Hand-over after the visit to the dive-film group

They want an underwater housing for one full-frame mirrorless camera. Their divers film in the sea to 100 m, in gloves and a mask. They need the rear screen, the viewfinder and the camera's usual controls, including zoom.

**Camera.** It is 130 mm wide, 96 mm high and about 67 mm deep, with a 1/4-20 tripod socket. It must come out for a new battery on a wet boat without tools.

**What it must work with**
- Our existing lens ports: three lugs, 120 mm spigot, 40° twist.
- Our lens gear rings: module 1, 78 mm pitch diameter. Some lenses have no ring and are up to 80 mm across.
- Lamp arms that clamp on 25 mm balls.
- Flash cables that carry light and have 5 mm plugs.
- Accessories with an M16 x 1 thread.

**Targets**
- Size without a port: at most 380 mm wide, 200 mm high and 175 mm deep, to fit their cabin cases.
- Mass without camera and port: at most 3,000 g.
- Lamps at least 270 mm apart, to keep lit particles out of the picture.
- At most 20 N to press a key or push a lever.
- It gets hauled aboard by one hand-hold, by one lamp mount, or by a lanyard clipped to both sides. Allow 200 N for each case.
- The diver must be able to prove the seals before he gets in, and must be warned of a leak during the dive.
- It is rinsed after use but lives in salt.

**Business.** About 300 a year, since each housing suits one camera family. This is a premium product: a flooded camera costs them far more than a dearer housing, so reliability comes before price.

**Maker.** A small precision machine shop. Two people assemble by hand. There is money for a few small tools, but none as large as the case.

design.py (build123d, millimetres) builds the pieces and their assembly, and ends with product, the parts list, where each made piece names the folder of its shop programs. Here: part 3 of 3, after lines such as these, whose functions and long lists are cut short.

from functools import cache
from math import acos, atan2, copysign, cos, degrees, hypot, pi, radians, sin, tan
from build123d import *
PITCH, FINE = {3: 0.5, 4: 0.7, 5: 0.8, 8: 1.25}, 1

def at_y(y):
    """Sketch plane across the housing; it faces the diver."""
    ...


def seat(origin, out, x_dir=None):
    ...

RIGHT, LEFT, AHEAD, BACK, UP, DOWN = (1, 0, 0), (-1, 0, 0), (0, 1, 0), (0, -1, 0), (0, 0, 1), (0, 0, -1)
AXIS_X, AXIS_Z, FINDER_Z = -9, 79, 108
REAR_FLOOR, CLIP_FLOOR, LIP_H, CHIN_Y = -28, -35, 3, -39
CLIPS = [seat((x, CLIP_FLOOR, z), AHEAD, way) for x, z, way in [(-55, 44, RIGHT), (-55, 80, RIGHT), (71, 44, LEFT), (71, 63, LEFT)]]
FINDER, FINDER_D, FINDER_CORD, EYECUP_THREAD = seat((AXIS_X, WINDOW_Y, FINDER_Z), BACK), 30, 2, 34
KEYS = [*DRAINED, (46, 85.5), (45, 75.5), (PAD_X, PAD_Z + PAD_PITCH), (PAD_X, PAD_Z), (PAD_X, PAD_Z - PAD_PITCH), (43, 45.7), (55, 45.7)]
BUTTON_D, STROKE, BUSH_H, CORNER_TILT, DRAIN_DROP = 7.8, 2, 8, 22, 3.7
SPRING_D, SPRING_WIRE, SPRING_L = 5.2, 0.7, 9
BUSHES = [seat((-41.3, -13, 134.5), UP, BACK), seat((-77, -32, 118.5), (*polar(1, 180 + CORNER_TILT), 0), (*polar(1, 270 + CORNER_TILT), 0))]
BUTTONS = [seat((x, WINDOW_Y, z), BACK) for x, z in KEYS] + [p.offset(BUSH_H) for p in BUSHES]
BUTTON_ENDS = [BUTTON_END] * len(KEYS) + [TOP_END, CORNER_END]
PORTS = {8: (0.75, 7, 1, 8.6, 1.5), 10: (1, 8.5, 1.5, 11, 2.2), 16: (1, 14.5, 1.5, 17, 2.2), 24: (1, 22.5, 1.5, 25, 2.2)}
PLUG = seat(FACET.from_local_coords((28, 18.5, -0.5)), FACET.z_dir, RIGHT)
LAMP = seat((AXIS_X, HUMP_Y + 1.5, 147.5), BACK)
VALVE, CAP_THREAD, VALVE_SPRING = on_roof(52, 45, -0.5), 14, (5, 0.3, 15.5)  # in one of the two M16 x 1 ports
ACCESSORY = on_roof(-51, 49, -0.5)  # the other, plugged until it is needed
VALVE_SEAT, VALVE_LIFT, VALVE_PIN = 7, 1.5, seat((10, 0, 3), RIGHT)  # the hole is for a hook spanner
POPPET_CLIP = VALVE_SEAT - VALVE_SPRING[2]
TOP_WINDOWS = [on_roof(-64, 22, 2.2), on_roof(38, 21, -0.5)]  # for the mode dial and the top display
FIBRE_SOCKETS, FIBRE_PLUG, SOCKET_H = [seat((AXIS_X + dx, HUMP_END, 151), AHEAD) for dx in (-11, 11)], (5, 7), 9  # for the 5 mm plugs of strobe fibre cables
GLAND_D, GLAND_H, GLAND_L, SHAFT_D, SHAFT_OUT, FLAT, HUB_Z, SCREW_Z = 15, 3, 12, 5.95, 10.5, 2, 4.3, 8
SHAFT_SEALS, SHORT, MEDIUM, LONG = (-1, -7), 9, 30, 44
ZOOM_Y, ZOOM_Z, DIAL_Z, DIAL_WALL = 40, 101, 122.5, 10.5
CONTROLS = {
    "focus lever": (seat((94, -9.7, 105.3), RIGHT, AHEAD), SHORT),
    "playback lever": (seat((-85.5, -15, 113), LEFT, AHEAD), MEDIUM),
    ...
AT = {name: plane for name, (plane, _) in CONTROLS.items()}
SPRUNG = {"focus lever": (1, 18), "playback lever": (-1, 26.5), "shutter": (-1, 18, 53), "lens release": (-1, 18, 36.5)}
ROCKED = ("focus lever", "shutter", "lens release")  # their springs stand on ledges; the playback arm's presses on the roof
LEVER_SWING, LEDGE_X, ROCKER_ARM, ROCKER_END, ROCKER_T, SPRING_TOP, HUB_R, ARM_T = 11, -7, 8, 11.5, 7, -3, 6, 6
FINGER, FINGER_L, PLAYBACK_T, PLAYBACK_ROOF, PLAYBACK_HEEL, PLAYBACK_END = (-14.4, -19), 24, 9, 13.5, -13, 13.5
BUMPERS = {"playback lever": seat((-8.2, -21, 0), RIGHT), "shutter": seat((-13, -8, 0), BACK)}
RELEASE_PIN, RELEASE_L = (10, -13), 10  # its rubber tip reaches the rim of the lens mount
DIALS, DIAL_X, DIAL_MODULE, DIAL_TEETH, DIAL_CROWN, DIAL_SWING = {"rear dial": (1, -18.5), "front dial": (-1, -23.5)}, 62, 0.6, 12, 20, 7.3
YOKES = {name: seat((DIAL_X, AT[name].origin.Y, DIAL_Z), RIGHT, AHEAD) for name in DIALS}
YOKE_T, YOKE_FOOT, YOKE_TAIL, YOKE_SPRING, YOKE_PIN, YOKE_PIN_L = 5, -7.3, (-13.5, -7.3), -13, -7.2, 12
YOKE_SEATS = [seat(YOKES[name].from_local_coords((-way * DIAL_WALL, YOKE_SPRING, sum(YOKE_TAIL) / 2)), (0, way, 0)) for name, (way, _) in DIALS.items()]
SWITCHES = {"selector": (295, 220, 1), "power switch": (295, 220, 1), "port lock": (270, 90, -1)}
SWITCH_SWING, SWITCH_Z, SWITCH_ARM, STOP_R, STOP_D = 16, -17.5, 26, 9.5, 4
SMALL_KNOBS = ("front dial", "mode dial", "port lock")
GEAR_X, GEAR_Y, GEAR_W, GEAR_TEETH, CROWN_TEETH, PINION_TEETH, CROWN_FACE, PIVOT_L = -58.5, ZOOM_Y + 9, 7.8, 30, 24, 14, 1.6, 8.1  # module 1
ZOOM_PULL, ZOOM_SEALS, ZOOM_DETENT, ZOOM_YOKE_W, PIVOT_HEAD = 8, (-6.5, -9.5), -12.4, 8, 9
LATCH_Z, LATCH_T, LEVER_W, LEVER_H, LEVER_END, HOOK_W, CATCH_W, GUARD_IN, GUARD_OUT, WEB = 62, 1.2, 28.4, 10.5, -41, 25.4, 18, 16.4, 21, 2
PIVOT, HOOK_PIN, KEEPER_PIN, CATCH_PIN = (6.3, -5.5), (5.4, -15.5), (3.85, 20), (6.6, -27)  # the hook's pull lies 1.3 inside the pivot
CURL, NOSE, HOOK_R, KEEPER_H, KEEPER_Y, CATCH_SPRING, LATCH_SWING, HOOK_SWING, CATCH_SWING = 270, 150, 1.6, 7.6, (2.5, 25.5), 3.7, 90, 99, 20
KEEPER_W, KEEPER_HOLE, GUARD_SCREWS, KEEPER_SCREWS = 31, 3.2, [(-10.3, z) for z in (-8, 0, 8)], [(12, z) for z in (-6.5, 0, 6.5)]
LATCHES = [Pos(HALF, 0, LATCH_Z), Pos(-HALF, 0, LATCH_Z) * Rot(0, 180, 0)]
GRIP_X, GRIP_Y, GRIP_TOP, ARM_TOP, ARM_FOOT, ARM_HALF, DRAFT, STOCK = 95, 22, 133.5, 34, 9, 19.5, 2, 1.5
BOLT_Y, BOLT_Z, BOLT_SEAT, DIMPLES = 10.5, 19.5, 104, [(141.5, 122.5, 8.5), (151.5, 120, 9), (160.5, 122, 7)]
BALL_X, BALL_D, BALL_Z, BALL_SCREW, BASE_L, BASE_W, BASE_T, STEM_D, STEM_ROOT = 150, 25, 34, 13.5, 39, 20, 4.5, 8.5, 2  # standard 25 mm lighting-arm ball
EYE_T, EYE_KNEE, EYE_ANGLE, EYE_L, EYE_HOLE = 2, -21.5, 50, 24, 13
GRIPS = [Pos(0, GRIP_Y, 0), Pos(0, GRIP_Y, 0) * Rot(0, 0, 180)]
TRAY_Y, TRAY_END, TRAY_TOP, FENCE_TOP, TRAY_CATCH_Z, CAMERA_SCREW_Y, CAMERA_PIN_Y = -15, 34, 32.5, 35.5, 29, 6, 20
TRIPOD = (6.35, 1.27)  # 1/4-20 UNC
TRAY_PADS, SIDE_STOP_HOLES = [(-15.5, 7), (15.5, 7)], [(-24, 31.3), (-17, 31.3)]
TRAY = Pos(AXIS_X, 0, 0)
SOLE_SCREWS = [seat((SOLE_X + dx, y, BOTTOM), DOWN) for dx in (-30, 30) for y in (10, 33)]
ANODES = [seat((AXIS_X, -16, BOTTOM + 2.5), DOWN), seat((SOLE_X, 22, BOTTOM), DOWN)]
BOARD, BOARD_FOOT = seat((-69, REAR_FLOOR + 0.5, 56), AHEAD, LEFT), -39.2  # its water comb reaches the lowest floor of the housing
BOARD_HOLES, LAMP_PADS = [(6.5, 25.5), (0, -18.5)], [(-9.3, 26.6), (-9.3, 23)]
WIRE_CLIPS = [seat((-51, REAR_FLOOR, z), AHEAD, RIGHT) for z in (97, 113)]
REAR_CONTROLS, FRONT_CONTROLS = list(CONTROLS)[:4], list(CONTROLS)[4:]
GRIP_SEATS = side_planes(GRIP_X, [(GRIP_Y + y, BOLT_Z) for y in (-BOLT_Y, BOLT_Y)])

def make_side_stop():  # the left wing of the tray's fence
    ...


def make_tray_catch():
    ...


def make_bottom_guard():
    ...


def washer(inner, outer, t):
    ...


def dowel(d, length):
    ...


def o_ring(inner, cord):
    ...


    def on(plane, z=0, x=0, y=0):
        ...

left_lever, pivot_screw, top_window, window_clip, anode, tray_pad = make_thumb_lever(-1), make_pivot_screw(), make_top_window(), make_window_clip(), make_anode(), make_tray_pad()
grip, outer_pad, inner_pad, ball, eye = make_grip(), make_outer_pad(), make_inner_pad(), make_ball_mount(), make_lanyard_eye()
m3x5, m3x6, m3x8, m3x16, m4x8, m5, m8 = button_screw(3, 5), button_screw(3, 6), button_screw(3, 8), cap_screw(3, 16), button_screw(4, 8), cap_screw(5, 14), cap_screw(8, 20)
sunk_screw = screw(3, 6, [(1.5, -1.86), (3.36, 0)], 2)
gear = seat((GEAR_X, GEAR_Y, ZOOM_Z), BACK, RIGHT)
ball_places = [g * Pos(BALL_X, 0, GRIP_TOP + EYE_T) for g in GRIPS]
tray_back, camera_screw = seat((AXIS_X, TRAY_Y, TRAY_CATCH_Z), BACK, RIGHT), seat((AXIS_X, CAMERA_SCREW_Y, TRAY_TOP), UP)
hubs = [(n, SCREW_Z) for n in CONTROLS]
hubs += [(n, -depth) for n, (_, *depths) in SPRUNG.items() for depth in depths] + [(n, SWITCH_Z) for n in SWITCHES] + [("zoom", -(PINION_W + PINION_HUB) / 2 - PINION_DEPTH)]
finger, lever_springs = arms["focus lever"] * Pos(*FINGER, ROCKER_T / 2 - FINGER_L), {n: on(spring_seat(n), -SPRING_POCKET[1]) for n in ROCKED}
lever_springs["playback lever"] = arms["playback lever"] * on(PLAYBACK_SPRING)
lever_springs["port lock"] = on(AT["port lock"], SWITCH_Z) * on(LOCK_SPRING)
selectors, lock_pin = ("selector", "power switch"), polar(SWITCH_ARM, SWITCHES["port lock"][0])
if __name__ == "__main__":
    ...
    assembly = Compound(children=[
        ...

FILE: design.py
        TRAY * Pos(0, CAMERA_PIN_Y, TRAY_TOP - 7) * dowel(4, 10),  # Camera pin-1
        TRAY * on(at_y(TRAY_END + 2)) * make_side_stop(),  # Side stop-1
        *[TRAY * on(seat((x, TRAY_END + 2, z), AHEAD)) * m3x6 for x, z in SIDE_STOP_HOLES],  # Side stop screw
        on(tray_back, 0.7) * make_tray_catch(),  # Tray catch-1
        on(tray_back, 0.1) * washer(5.3, 10, 0.5),  # Wave washer-1
        Location() * make_bottom_guard(),  # Bottom guard-1

        *[on(p, 2.5) * m4x8 for p in SOLE_SCREWS],  # Bottom screw
        *[on(p) * anode for p in ANODES],  # Anode
        *[on(p, 2.5) * sunk_screw for p in ANODES],  # Anode screw
        *[place * grip for place in GRIPS],  # Grip
        *[on(p, BOLT_SEAT - GRIP_X) * m8 for p in GRIP_SEATS],  # Grip screw
        *[place * outer_pad for place in GRIPS],  # Outer pad
        *[place * inner_pad for place in GRIPS],  # Inner pad
        *[place * Pos(0, 0, -EYE_T) * eye for place in ball_places],  # Lanyard eye
        *[place * ball for place in ball_places],  # Ball mount
        *[place * Pos(0, 0, BALL_Z) * o_ring(19, 3.5) for place in ball_places],  # Ball O-ring
        *[place * Pos(x, 0, BASE_T) * washer(5.3, 10, 1) for place in ball_places for x in (-BALL_SCREW, BALL_SCREW)],  # Ball washer
        *[place * Pos(x, 0, BASE_T + 1) * m5 for place in ball_places for x in (-BALL_SCREW, BALL_SCREW)],  # Ball screw
    ])

    def copies(name, count, first=1):
        return [f"{name}-{k}" for k in range(first, first + count)]

    def made(name, material, finish, folder=None):
        return {name: {"folder": folder or name.lower().replace(" ", "_").replace("-", "_"), "material": material, "finish": finish}}

    ALLOY, STEEL, ACETAL = "aluminium 6061-T6", "stainless steel 316", "acetal (POM)"
    BLACK, BRIGHT, YELLOW, GLOW = "#1d1d20 anodised", "stainless steel", "#f2c318 plastic", "#dcf0c4 plastic"

    def thread(d, pitch, z0, z1, male=True):
        return {"male": male, "d": d, "pitch": pitch, "from": [0, 0, z0], "to": [0, 0, z1]}

    def ports(planes, d, depth):
        return [{"male": False, "d": d, "pitch": PORTS[d][0], "from": p.offset(-PORTS[d][4]).origin, "to": p.offset(-depth).origin} for p in planes]

    SET_SCREW, PIVOT_SCREW, KEEPER_SCREW, SPINDLE_SCREW, YOKE_SCREW = (f"{name} screw, thread lock" for name in ("Set", "Pivot", "Keeper", "Spindle", "Yoke"))
    # Stainless bar is cold drawn, the hooks are half-hard strip, the springs hard-drawn wire, and the discs luminous film
    pieces = made(PIVOT_SCREW, STEEL, "blackened steel", "pivot_screw") | made(SPINDLE_SCREW, STEEL, BRIGHT, "spindle_screw")
    for material, finish, names in [
        (ALLOY, BLACK, "Front shell, Rear shell, Finder barrel, Finder nut, Button bush, Right-hand lever, Left-hand lever, Shutter lever, Rocker, Focus arm, Playback arm, "
                       "Shutter arm, Release arm, Dial knob, Small knob, Dial yoke, Zoom knob, Zoom gear, Zoom yoke, Gear bracket, Selector lever, Switch arm, Lock arm, "
                       "Blanking plug, Accessory plug, Valve body, Valve cap, Latch guard, Tray, Tray guide, Tray catch, Ball mount"),
        (STEEL, BRIGHT, "Window clip, Button, Top button, Corner button, Short shaft, Medium shaft, Long shaft, Rear dial shaft, Front dial shaft, Zoom shaft, Valve poppet, "
                        "Latch lever, Latch hook, Latch keeper, Safety catch, Side stop, Camera screw, Lanyard eye, Button spring, Valve spring"),
        ("brass C360", "brass", "Gland, Zoom pinion, Dial spindle"),
        ("PC", "clear", "Rear window, Top window, Lamp lens, Fibre socket"), (ACETAL, "#202022 plastic", "Eyecup, Bottom guard"),
        ("PET", GLOW, "Glow disc, Selector disc"), ("rubber EPDM", "black rubber", "Button tip, Drive wheel, Tray pad"), ("silicone", YELLOW, "Outer pad, Inner pad"),
        ("aluminium A356", "#242426 paint", "Grip"), ("zinc", "zinc", "Anode"), ("FR4", "green plastic", "Alarm board"),
    ]:
        for name in names.split(", "):
            pieces |= made(name, material, finish)
    for name in ("Lever spring", "Catch spring", "Yoke spring"):
        pieces |= made(name, STEEL, BRIGHT, "return_spring")
    for name, size in {
        "Clip screw": "ISO7380 M3x5", KEEPER_SCREW: "ISO7380 M3x6", "Side stop screw": "ISO7380 M3x6", "Guard screw": "ISO7380 M3x8", "Board screw": "ISO7380 M3x8",
        "Bottom screw": "ISO7380 M4x8", "Floor screw": "ISO4762 M3x8", YOKE_SCREW: "ISO4762 M3x16", "Ball screw": "ISO4762 M5x14", "Grip screw": "ISO4762 M8x20",
        "Anode screw": "ISO10642 M3x6", SET_SCREW: "ISO4026 M3x4", "Ball washer": "ISO7089 M5", "Button washer": "washer ISO 7092 M3",
        "Button E-clip": "DIN6799 2.3", "Poppet E-clip": "DIN6799 2.3", "Camera screw E-clip": "DIN6799 4", "Shaft E-clip": "DIN6799 5",
        "Latch rivet": f"RIVET 3x{LEVER_W}", "Keeper rivet": f"RIVET 3x{KEEPER_W}",  # axles whose ends are spun over, so that hook and catch turn on them
        "Latch pin": "ISO2338 3x40", "Finger pin": f"ISO2338 3x{FINGER_L}", "Lock pin": "ISO2338 4x16", "Stop pin": f"ISO2338 {STOP_D}x16", "Camera pin": "ISO2338 4x10",
        "Release pin": f"ISO2338 3x{RELEASE_L}", "Yoke pin": f"ISO2338 3x{YOKE_PIN_L}",
    }.items():
        pieces[name] = {"bought": size, "material": STEEL, "finish": BRIGHT}
    for name, size in {"Button": "3x1.2", "Shaft": "3.5x1.5", "Detent": "3.5x1.5", "Bush": "7x1", "Port": "8.5x1.5", "Valve": "14.5x1.5", "Accessory": "14.5x1.5", "Top window": "22.5x1.5", "Poppet": "4x1.5", "Cap": "12.5x1.5",
                       "Finder": "26.5x2", "Lens": "24.7x1.5"}.items():
        pieces[f"{name} O-ring"] = {"bought": f"ORING {size}", "material": "rubber EPDM"}
    pieces |= {
        "Ball O-ring": {"bought": "ORING 19x3.5", "material": "silicone", "finish": "#f5e23c plastic"},
        "Main O-ring": {"bought": "O-ring 185 x 3, silicone 40 Shore", "material": "silicone", "finish": "#6c6cc8 plastic"},
        "Window O-ring": {"bought": "O-ring 118 x 2, silicone", "material": "silicone", "finish": "#6c6cc8 plastic"},
        "Eye lens": {"bought": "plano-convex lens 25, f 56", "material": "glass", "finish": "clear"},  # the two lenses halve the image, for an eye behind a mask
        "Field lens": {"bought": "biconcave lens 22, f -28", "material": "glass", "finish": "clear"},
        "Dial tyre": {"bought": "ORING 6x2", "material": "rubber EPDM"},
        "Thrust washer": {"bought": "PTFE washer 6 x 9 x 0.25", "material": "PTFE", "finish": "black plastic"},
        "Bumper": {"bought": "FOOT 5x1.5"},
        "Wire clip": {"bought": "self-adhesive wire clip 6 x 6", "material": "PA6", "finish": "black plastic"},
        "Latch spacer": {"bought": "nylon spacer 3.2 x 6 x 2", "material": "PA6", "finish": "black plastic"},
        "Wave washer": {"bought": "wave spring 5.3 x 10 x 0.15, 15 N", "material": "stainless spring steel 301", "finish": BRIGHT},
        "Board washer": {"bought": "NYLON M3"},
        "Alarm LED": {"bought": "LED 3", "finish": "red plastic"},
    }
    for name, threads in {
        "Rear shell": ports([AT[n] for n in REAR_CONTROLS], 10, 12.5) + ports([LAMP, PLUG], 10, 10) + ports(BUSHES, 8, 8.5),
        "Front shell": ports([AT[n] for n in FRONT_CONTROLS] + FIBRE_SOCKETS, 10, 7.5) + ports([VALVE, ACCESSORY], 16, 7) + ports(TOP_WINDOWS, 24, 7),
        "Gland": [thread(10, 1, -2.2, -GLAND_L)], "Button bush": [thread(8, 0.75, -1.5, -7)], "Blanking plug": [thread(10, 1, -2.2, -8)], "Accessory plug": [thread(16, 1, -2.2, -8)],
        "Lamp lens": [thread(10, 1, -2.2, -7.5)], "Fibre socket": [thread(10, 1, -2.2, -7.5)], "Top window": [thread(24, 1, -2.2, -7.5)], "Valve body": [thread(16, 1, -2.2, -8), thread(CAP_THREAD, FINE, 10.2, 15)],
        "Valve cap": [thread(CAP_THREAD, FINE, 10.2, 15, False)], "Finder barrel": [thread(FINDER_D, FINE, -16, -21), thread(EYECUP_THREAD, FINE, 5, 11)], "Finder nut": [thread(FINDER_D, FINE, 0, 5.5, False)],
        "Eyecup": [thread(EYECUP_THREAD, FINE, 3.1, 9, False)], PIVOT_SCREW: [thread(3, 0.5, -1, -4.5)], "Camera screw": [thread(*TRIPOD, 1.2, 5)], SPINDLE_SCREW: [thread(3, 0.5, -1, -4.5)],
        **{name: [{"male": False, "d": 3, "pitch": 0.5, "from": at, "to": Vector(at) + Vector(way) * 5.3}]
           for name, at, way in [("Tray", (0, TRAY_Y, TRAY_CATCH_Z), AHEAD), ("Dial yoke", (0, YOKE_FOOT, 0), AHEAD), ("Zoom yoke", (ZOOM_Y - GEAR_Y + 0.2, 0, 0), RIGHT)]},
    }.items():
        pieces[name]["threads"] = threads

    # What turns with each control
    turning = {n: [] for n in CONTROLS}
    for name, users in {
        **{f"{name} shaft": [n for n in CONTROLS if CONTROLS[n][1] == length] for name, length in [("Short", SHORT), ("Medium", MEDIUM), ("Long", LONG)]},
        **{f"{name.capitalize()} shaft": [name] for name in (*DIALS, "zoom")},
        "Right-hand lever": ["focus lever"], "Left-hand lever": ["playback lever", "lens release"], "Shutter lever": ["shutter"], "Dial knob": ["rear dial"],
        "Small knob": SMALL_KNOBS, "Zoom knob": ["zoom"], "Selector lever": selectors,
        "Rocker": ROCKED[1:], "Focus arm": ["focus lever"], "Playback arm": ["playback lever"], "Shutter arm": ["shutter"], "Release arm": ["lens release"],
        "Drive wheel": ["mode dial"], "Zoom pinion": ["zoom"], "Switch arm": selectors, "Lock arm": ["port lock"],
    }.items():
        for k, user in enumerate(users, 1):
            turning[user].append(f"{name}-{k}")
    screws = {n: [f"{SET_SCREW}-{k}" for k, (user, _) in enumerate(hubs, 1) if user == n] for n in CONTROLS}
    discs = {"focus lever": ["Glow disc-16"], "playback lever": ["Glow disc-17"], "selector": ["Selector disc-1"]}
    carried = {"focus lever": {"Finger pin-1": LEFT, "Button tip-16": LEFT}, "playback lever": {"Bumper-1": AHEAD, "Lever spring-2": UP}, "shutter": {"Bumper-2": DOWN},
               "lens release": {"Release pin-1": RIGHT, "Button tip-17": RIGHT}, "port lock": {"Lock pin-1": BACK, "Lever spring-5": DOWN}}
    stems = [*copies("Button", len(KEYS)), "Top button-1", "Corner button-1"]

    def put(names, way=None, travel=60, **more):
        return {"put": [names] if isinstance(names, str) else names, **({"from": way, "travel": travel} if way else {}), **more}

    def group(name, *steps):
        return {"group": name, "steps": list(steps)}

    def joint(name, kind, on, at, axis, span=None, **more):
        joints.append({"name": name, "type": kind, "on": on, "moves": name, "at": at, "axis": axis, **({"range": span} if span else {}), **more})

    def spring_between(copy, place, length, foot, head):
        springs.append({"copy": copy, "from": [foot, place.position], "to": [head, (place * Pos(0, 0, length)).position]})

    def fit_button(k):
        out = BUTTONS[k - 1].z_dir
        return [put(f"Button {n}-{k}", out, 20) for n in ("O-ring", "washer", "spring")] + [
            put(stems[k - 1], out, BUTTON_ENDS[k - 1] + 14), put(f"Button E-clip-{k}", path=[-BUTTONS[k - 1].x_dir * 2.5, -out * 20]), put(f"Button tip-{k}", -out, 20), put(f"Glow disc-{k}", out, 10)]

    def fit_control(name):
        """The inner pieces are held in place while the gland and its shaft are screwed in."""
        # A set screw that goes in with its hub is only started, and is tightened once the hub is on the shaft
        k, plane, (shaft, handle, *inside) = list(CONTROLS).index(name) + 1, AT[name], turning[name]
        out, opening = plane.z_dir, AHEAD if name in REAR_CONTROLS else BACK
        steps = [group(name, put(shaft), put(copies("Shaft O-ring", 2, 2 * k - 1) + ["Detent O-ring-1"] * (name == "zoom"), out, 30), put(f"Gland-{k}", out, 30), put(f"Port O-ring-{k}", -out, 70))]
        arm = [*map(put, inside[-1:]), *[put(copy, way, 25) for copy, way in carried.get(name, {}).items()]]
        if name in DIALS:
            n = list(DIALS).index(name) + 1
            steps += [group(f"{name} spindle", put(f"Dial spindle-{n}"), put(f"Dial tyre-{n}", DOWN, 15)),
                      group(f"{name} yoke", put(f"Dial yoke-{n}"), put(f"Yoke pin-{n}", opening, 15), put(f"@{name} spindle", DOWN, 10), put(f"{SPINDLE_SCREW}-{n}", DOWN, 30)),
                      put(f"Yoke spring-{n}", opening, 70), put(f"@{name} yoke", opening, 80), put(f"@{name}", out, 70), put(f"{YOKE_SCREW}-{n}", opening, 80)]
        elif name in SWITCHES:
            steps += [put(f"Stop pin-{list(SWITCHES).index(name) + 1}", opening, 70), group(f"{name} arm", *arm, put(screws[name][1], plane.x_dir, 10))]
            steps += [put(f"@{name}", out, 70), put(f"@{name} arm", opening, 70)]
        else:
            steps += [put(f"Lever spring-{list(SPRUNG).index(name) + 1}", opening, 70)] if name in ROCKED else []
            steps += [put(copy, opening, 80) for copy in inside[:-1]]
            steps += [group(f"{name} arm", *arm), put(f"@{name} arm", opening, 80)] if name in carried else [put(inside[-1], opening, 80)]
            steps += [put(f"@{name}", out, 70)] + [put(screws[name][1:], opening, 80)] * bool(screws[name][1:])
        steps += [put(f"Thrust washer-{k}", out, 20), put(f"Shaft E-clip-{k}", path=[plane.x_dir * -6, out * 20])]
        return steps + [group(f"{name} handle", put(handle), put(screws[name][0], plane.x_dir, 20)), put(f"@{name} handle", out, 20)]

    def fit_port(name, seal, plane):
        return [group(name, put(name), put(seal, -plane.z_dir, 20)), put(f"@{name}", plane.z_dir, 30)]

    def both_sides(name, each, travel):
        return [put(copies(name, each), RIGHT, travel), put(copies(name, each, each + 1), LEFT, travel)]

    rear = ["Rear shell-1", "Rear window-1", "Window O-ring-1", "Finder barrel-1", "Eyecup-1", "Finder nut-1", "Finder O-ring-1", "Eye lens-1", "Lens O-ring-1", "Field lens-1",
            "Blanking plug-1", "Lamp lens-1", "Alarm LED-1", "Alarm board-1", "Anode-1", "Anode screw-1", "Stop pin-1", *copies("Port O-ring", 2, 12),
            "Lever spring-1", "Yoke spring-1", f"{YOKE_SCREW}-1"]
    for name, count in {"Window clip": 4, "Clip screw": 4, "Button spring": 15, "Button washer": 15, "Button O-ring": 15, "Button bush": 2, "Bush O-ring": 2, "Gland": 4, "Port O-ring": 4,
                        "Shaft O-ring": 8, "Thrust washer": 4, "Wire clip": 2, "Board washer": 2, "Board screw": 2, "Latch guard": 2, "Guard screw": 6, "Latch pin": 2, "Latch spacer": 4}.items():
        rear += copies(name, count)
    bodies = {
        "front": ["Front shell-1"], "rear": rear, "zoom gear": ["Zoom gear-1"], "valve cap": ["Valve cap-1"], "poppet": ["Valve poppet-1", "Poppet E-clip-1"],
        "tray": ["Tray-1", *copies("Tray pad", 2), "Camera pin-1", "Side stop-1", *copies("Side stop screw", 2), "Wave washer-1", f"{PIVOT_SCREW}-2"],
        "tray catch": ["Tray catch-1"], "camera screw": ["Camera screw-1", "Camera screw E-clip-1"],
        "zoom pull": ["Zoom yoke-1", f"{PIVOT_SCREW}-1"],
    }
    joints, springs, stops, followers = [], [], [], []
    couples = [{"follows": "zoom gear", "drive": "zoom", "ratio": PINION_TEETH / CROWN_TEETH, "between": ["Zoom gear-1", "Zoom pinion-1"]}]
    joins = [["Main O-ring-1", "Front shell-1", "press"],  # stretched round its groove, and lifted out for cleaning
             ["Finger pin-1", "Focus arm-1", "press"], ["Button tip-16", "Finger pin-1", "press"], ["Lock pin-1", "Lock arm-1", "press"],
             ["Release pin-1", "Release arm-1", "press"], ["Button tip-17", "Release pin-1", "press"],
             *[[f"Bumper-{k}", turning[n][-1], "glue"] for k, n in enumerate(BUMPERS, 1)], *[[copy, "Rear shell-1", "glue"] for copy in copies("Wire clip", 2)],
             ["Field lens-1", "Finder barrel-1", "glue"], ["Alarm LED-1", "Lamp lens-1", "glue"], ["Selector disc-1", "Selector lever-1", "glue"], ["Camera pin-1", "Tray-1", "press"],
             ["Glow disc-16", "Right-hand lever-1", "glue"], ["Glow disc-17", "Left-hand lever-1", "glue"]]

    for k, (plane, stem) in enumerate(zip(BUTTONS, stems), 1):
        name, wall = f"button {k}", "Rear window-1" if k <= len(KEYS) else f"Button bush-{k - len(KEYS)}"
        bodies[name] = [stem, f"Button E-clip-{k}", f"Button tip-{k}", f"Glow disc-{k}"]
        joint(name, "slide", "rear", plane.origin, -plane.z_dir, [0, STROKE])
        spring_between(f"Button spring-{k}", on(plane, STROKE - SPRING_L), SPRING_L, "rear", name)
        stops += [{"joint": name, "at": 0, "between": [f"Button E-clip-{k}", wall]}, {"joint": name, "at": STROKE, "between": [stem, wall]}]
        joins += [[f"Button tip-{k}", stem, "press"], [f"Glow disc-{k}", stem, "glue"]]

    for k, (name, plane) in enumerate(AT.items(), 1):
        shell, (shaft, _, inside, *_) = "rear" if name in REAR_CONTROLS else "front", [*turning[name], None]
        bodies[name] = [*turning[name], *screws[name], f"Shaft E-clip-{k}", *discs.get(name, []), *carried.get(name, [])]
        drag = [f"Shaft O-ring-{2 * k}", shaft]  # both O-rings ride in the shaft's grooves and drag in the gland
        if name in SPRUNG:
            joint(name, "hinge", shell, plane.origin, plane.z_dir * SPRUNG[name][0], [0, LEVER_SWING])
            spring_between(f"Lever spring-{list(SPRUNG).index(name) + 1}", lever_springs[name], SPRING_L, *((shell, name) if name in ROCKED else (name, shell)))
            stops += [{"joint": name, "at": at, "between": [inside, f"{shell.title()} shell-1"]} for at in (0, LEVER_SWING)]
        elif name in SWITCHES:
            pin = f"Stop pin-{list(SWITCHES).index(name) + 1}"
            joint(name, "hinge", shell, plane.origin, plane.z_dir * SWITCHES[name][2], [0, SWITCH_SWING], **{"holds_by": drag} if name in selectors else {})
            stops += [{"joint": name, "at": at, "between": [inside, pin]} for at in (0, SWITCH_SWING)]
            joins += [[pin, f"{shell.title()} shell-1", "press"]]
        elif name in DIALS:
            n, way, carrier, roller = list(DIALS).index(name) + 1, DIALS[name][0], f"{shell} yoke", f"{shell} spindle"
            bodies |= {carrier: [f"Dial yoke-{n}", f"Yoke pin-{n}", f"{SPINDLE_SCREW}-{n}"], roller: [f"Dial spindle-{n}", f"Dial tyre-{n}"]}
            joint(carrier, "hinge", shell, YOKES[name].origin, plane.z_dir * -way, [0, DIAL_SWING])
            joint(name, "hinge", carrier, plane.origin, plane.z_dir, holds_by=drag)
            joint(roller, "hinge", carrier, YOKES[name].origin, UP)
            spring_between(f"Yoke spring-{n}", on(YOKE_SEATS[n - 1]), SPRING_L, shell, carrier)
            stops += [{"joint": carrier, "at": 0, "between": [f"Dial yoke-{n}", f"{YOKE_SCREW}-{n}"]}, {"joint": carrier, "at": DIAL_SWING, "between": [f"Yoke pin-{n}", f"{shell.title()} shell-1"]}]
            couples += [{"follows": roller, "drive": name, "ratio": DIAL_TEETH / DIAL_CROWN, "between": [f"Dial spindle-{n}", shaft]}]
            joins += [[f"Yoke pin-{n}", f"Dial yoke-{n}", "press"]]
        elif name == "zoom":
            bodies[name] += [*copies("Shaft O-ring", 2, 2 * k - 1), "Detent O-ring-1", "Shaft E-clip-12"]
            joint("zoom pull", "slide", shell, plane.origin, plane.z_dir, [0, ZOOM_PULL], holds_by=["Detent O-ring-1", f"Gland-{k}"])
            joint(name, "hinge", "zoom pull", plane.origin, plane.z_dir, holds_by=[drag[0], f"Gland-{k}"])
            stops += [{"joint": "zoom pull", "at": 0, "between": [f"Shaft E-clip-{k}", f"Thrust washer-{k}"]}, {"joint": "zoom pull", "at": ZOOM_PULL, "between": [shaft, f"Gland-{k}"]}]
        else:
            joint(name, "hinge", shell, plane.origin, plane.z_dir, holds_by=drag)
            joins += [[inside, shaft, "press"]]
    spring_between("Lever spring-5", lever_springs["port lock"], SPRING_L, "front", "port lock")

    latch_steps, unlatched = [], {}

    for k, (place, side, out, axis) in enumerate(zip(LATCHES, ("right", "left"), (RIGHT, LEFT), (UP, DOWN)), 1):
        arm, claw, lock = (f"{side} {n}" for n in ("latch", "hook", "catch"))
        point = lambda xy: (place * Pos(*xy)).position
        bodies |= {arm: [f"Latch lever-{k}", *copies("Latch rivet", 2, 2 * k - 1), f"Catch spring-{k}"], claw: [f"Latch hook-{k}"], lock: [f"Safety catch-{k}"]}
        # The hook's pull past centre holds the lever shut, and the catch only secures it
        joint(arm, "hinge", "rear", point(PIVOT), axis, [0, LATCH_SWING], after={lock: CATCH_SWING}, holds_by=[f"Safety catch-{k}", f"Latch guard-{k}"])
        joint(lock, "hinge", arm, point(CATCH_PIN), axis, [0, CATCH_SWING])
        joint(claw, "hinge", arm, point(HOOK_PIN), axis, [-HOOK_SWING, 0], after={lock: CATCH_SWING, arm: LATCH_SWING}, holds_by="hand")
        followers.append({"joint": claw, "between": [f"Latch hook-{k}", f"Latch keeper-{k}"], "pushed": True})
        spring_between(f"Catch spring-{k}", place * Pos(CATCH_SPRING, LEVER_END + LATCH_T, 0) * Rot(-90, 0, 0), SPRING_L, arm, lock)
        stops += [{"joint": arm, "at": at, "between": [f"Latch lever-{k}", f"Latch guard-{k}"]} for at in (0, LATCH_SWING)]
        stops += [{"joint": lock, "at": at, "between": [f"Safety catch-{k}", f"Latch lever-{k}"]} for at in (0, CATCH_SWING)]
        unlatched |= {lock: CATCH_SWING, arm: LATCH_SWING, claw: 4 - HOOK_SWING}
        joins += [[f"Latch pin-{k}", f"Latch guard-{k}", "press"], [f"Outer pad-{k}", f"Grip-{k}", "glue"], [f"Inner pad-{k}", f"Grip-{k}", "glue"], [f"Tray pad-{k}", "Tray-1", "glue"]]
        inward = -Vector(out)
        latch_steps += [
            group(arm, put(f"Latch lever-{k}"), put(f"Safety catch-{k}", inward, 20), put(f"Catch spring-{k}", inward, 20), put(f"Latch hook-{k}", out, 20), put(copies("Latch rivet", 2, 2 * k - 1), UP, 35)),
            put(f"@{arm}", path=[(0, -2, 0), Vector(out) * 25]), put(copies("Latch spacer", 2, 2 * k - 1), out, 20), put(f"Latch pin-{k}", DOWN, 45), put(f"Keeper rivet-{k}", DOWN, 35)]

    joint("rear", "slide", "front", (0, 0, AXIS_Z), BACK, [0, 70], after=unlatched, comes_out=True)
    joint("zoom gear", "hinge", "zoom pull", gear.origin, BACK)
    joint("valve cap", "screw", "front", VALVE.origin, VALVE.z_dir, [0, 2520], pitch=1, comes_out=True)
    joint("poppet", "slide", "front", VALVE.origin, VALVE.z_dir, [0, VALVE_LIFT])
    joint("tray", "slide", "front", tray_back.origin, BACK, [0, 65], after={**unlatched, "rear": 70, "tray catch": 90}, comes_out=True)
    joint("tray catch", "hinge", "tray", tray_back.origin, BACK, holds_by=["Wave washer-1", "Tray catch-1"])
    joint("camera screw", "hinge", "tray", camera_screw.origin, UP, holds_by="hand")  # free until it is tightened into a camera
    spring_between("Valve spring-1", on(VALVE, POPPET_CLIP), VALVE_SPRING[2], "poppet", "front")
    stops += [{"joint": "rear", "at": 0, "between": ["Rear shell-1", "Front shell-1"]}, {"joint": "tray", "at": 0, "between": ["Tray-1", "Tray guide-1"]},
              {"joint": "poppet", "at": 0, "between": ["Valve poppet-1", "Valve body-1"]}, {"joint": "poppet", "at": VALVE_LIFT, "between": ["Valve poppet-1", "Valve cap-1"]}]
    joints.sort(key=lambda j: j["on"] != "front")

    order = [
        put("Front shell-1"), put("Main O-ring-1", BACK, 20),
        *[step for k, p in enumerate(TOP_WINDOWS, 1) for step in fit_port(f"Top window-{k}", f"Top window O-ring-{k}", p)],
        *[step for k, p in enumerate(FIBRE_SOCKETS, 1) for step in fit_port(f"Fibre socket-{k}", f"Port O-ring-{13 + k}", p)],
        *fit_port("Accessory plug-1", "Accessory O-ring-1", ACCESSORY),
        put("Gear bracket-1", BACK, 80), put(copies("Floor screw", 2, 3), BACK, 80),
        group("zoom gear", put("Zoom yoke-1"), put("Zoom gear-1", AHEAD, 15), put(f"{PIVOT_SCREW}-1", AHEAD, 20)), put("@zoom gear", BACK, 80),
        *fit_control("zoom"), put("Shaft E-clip-12", path=[(0, 3, 0), (10, 0, 0), (0, -80, 0)]),
        *[step for n in ("power switch", "port lock", "front dial", "lens release", "shutter", "mode dial") for step in fit_control(n)],
        group("valve", put("Valve body-1"), put("Valve O-ring-1", -VALVE.z_dir, 20), put(["Cap O-ring-1", "Poppet O-ring-1"], VALVE.z_dir, 20), put("Valve poppet-1", VALVE.z_dir, 30),
              put("Valve spring-1", -VALVE.z_dir, 20), put("Poppet E-clip-1", path=[VALVE.x_dir * -2.5, VALVE.z_dir * -20])),
        put("@valve", VALVE.z_dir, 20), put("Valve cap-1", VALVE.z_dir, 20),
        put("Tray guide-1", BACK, 100), put(copies("Floor screw", 2), BACK, 100),
        group("tray", put("Tray-1"), put(copies("Tray pad", 2), UP, 10), put("Camera pin-1", UP, 15), put("Camera screw-1", DOWN, 20), put("Camera screw E-clip-1", path=[camera_screw.x_dir * -3.4, (0, 0, 10)]),
              put("Side stop-1", AHEAD, 10), put(copies("Side stop screw", 2), AHEAD, 10)),
        put("@tray", BACK, 70), put("Wave washer-1", UP, 20), put("Tray catch-1", UP, 20), put(f"{PIVOT_SCREW}-2", BACK, 20),
        *both_sides("Latch keeper", 1, 20), *both_sides(KEEPER_SCREW, 3, 20),
        group("window", put("Rear window-1"), put("Window O-ring-1", AHEAD, 20), *[step for k in range(1, len(KEYS) + 1) for step in fit_button(k)],
              group("finder", put("Finder barrel-1"), put("Field lens-1", AHEAD, 10), put("Finder O-ring-1", AHEAD, 25), put("Eye lens-1", BACK, 10), put("Lens O-ring-1", BACK, 10), put("Eyecup-1", BACK, 20)),
              put("@finder", BACK, 30), put("Finder nut-1", AHEAD, 15)),
        group("rear shell", put("Rear shell-1"), put("@window", BACK, 40),
              *[put(f"Window clip-{k}", path=[p.x_dir * -2, (0, 50, 0)]) for k, p in enumerate(CLIPS, 1)], put(copies("Clip screw", 4), AHEAD, 50),
              *fit_port("Blanking plug-1", "Port O-ring-13", PLUG), *fit_port("Lamp lens-1", "Port O-ring-12", LAMP), put("Alarm LED-1", AHEAD, 40),
              *[step for k, p in enumerate(BUSHES, 1) for step in (
                  group(f"bush {k}", put(f"Button bush-{k}"), put(f"Bush O-ring-{k}", -p.z_dir, 15), *fit_button(len(KEYS) + k)), put(f"@bush {k}", p.z_dir, 60))],
              put(copies("Board washer", 2), AHEAD, 40), put("Alarm board-1", AHEAD, 40), put(copies("Board screw", 2) + copies("Wire clip", 2), AHEAD, 40),
              *[step for n in ("selector", "rear dial", "focus lever", "playback lever") for step in fit_control(n)],
              put(["Selector disc-1", "Glow disc-16", "Glow disc-17"], BACK, 30), *both_sides("Latch guard", 1, 20), *both_sides("Guard screw", 3, 30)),
        put("@rear shell", BACK, 70), *latch_steps,
        put("Bottom guard-1", DOWN, 20), put(copies("Bottom screw", 4) + copies("Anode", 2), DOWN, 20), put(copies("Anode screw", 2), DOWN, 20),
        *both_sides("Grip", 1, 60), *both_sides("Grip screw", 2, 70), *both_sides("Outer pad", 1, 20), put("Inner pad-1", LEFT, 12), put("Inner pad-2", RIGHT, 12),
        *[put(copies(name, count), UP, 60) for name, count in [("Lanyard eye", 2), ("Ball mount", 2), ("Ball O-ring", 2)]],
        *[put(copies(name, 4), path=[(0, 0, 14.5), (0, -30, 0)]) for name in ("Ball washer", "Ball screw")],
    ]

    product = {
        "name": "Underwater camera housing", "yearly": 300, "pieces": pieces, "bodies": bodies, "joins": joins, "joints": joints, "stops": stops, "springs": springs, "followers": followers, "order": order,
        "couples": couples,
        "cables": [{"d": 1, "finish": finish, "through": [["rear", BOARD.from_local_coords((*pad, 1.6)), AHEAD], *[["rear", p.from_local_coords((dx, 0, 1.5)), UP] for p in WIRE_CLIPS],
                                                          ["rear", (-34, REAR_FLOOR + 1, 123.5 - dx), RIGHT], ["rear", (-18 + dx, REAR_FLOOR + 1.5, 135), UP],
                                                          ["rear", LAMP.from_local_coords((0, 0, -12.5)) + (dx / 2, 0, 0), BACK]]}
                   for finish, pad, dx in zip(("black plastic", "red plastic"), LAMP_PADS, (-0.6, 0.6))],
        "spec": {"size": [339, 155, None], "grams": 3400, "volts": 3, "ip": 68, "mates": [["Front shell-1", "M16x1"], ["Camera screw-1", "1/4-20"]],
                 "loads": [{"on": "Rear window-1", "newtons": 11000, "way": AHEAD}, {"on": "Grip-1", "newtons": 200, "way": UP}, {"on": "Ball mount-1", "newtons": 200, "way": AHEAD}]},
        "show": [
            {"move": {"button 10": STROKE, "button 2": STROKE, "focus lever": LEVER_SWING, "shutter": LEVER_SWING, "selector": SWITCH_SWING}, "seconds": 0.6},
            {"move": {"button 10": 0, "button 2": 0, "focus lever": 0, "shutter": 0, "zoom": 180, "rear dial": 180}, "seconds": 1.2},
            {"move": {"zoom pull": ZOOM_PULL}, "seconds": 0.3},
            {"light": True, "seconds": 0.5},
            {"move": {"right catch": CATCH_SWING, "left catch": CATCH_SWING}, "seconds": 0.4},
            {"move": {"right latch": LATCH_SWING, "left latch": LATCH_SWING}, "seconds": 1},
            {"move": unlatched, "seconds": 0.5},
            {"move": {"rear": 70}, "seconds": 1.4},
        ],
    }
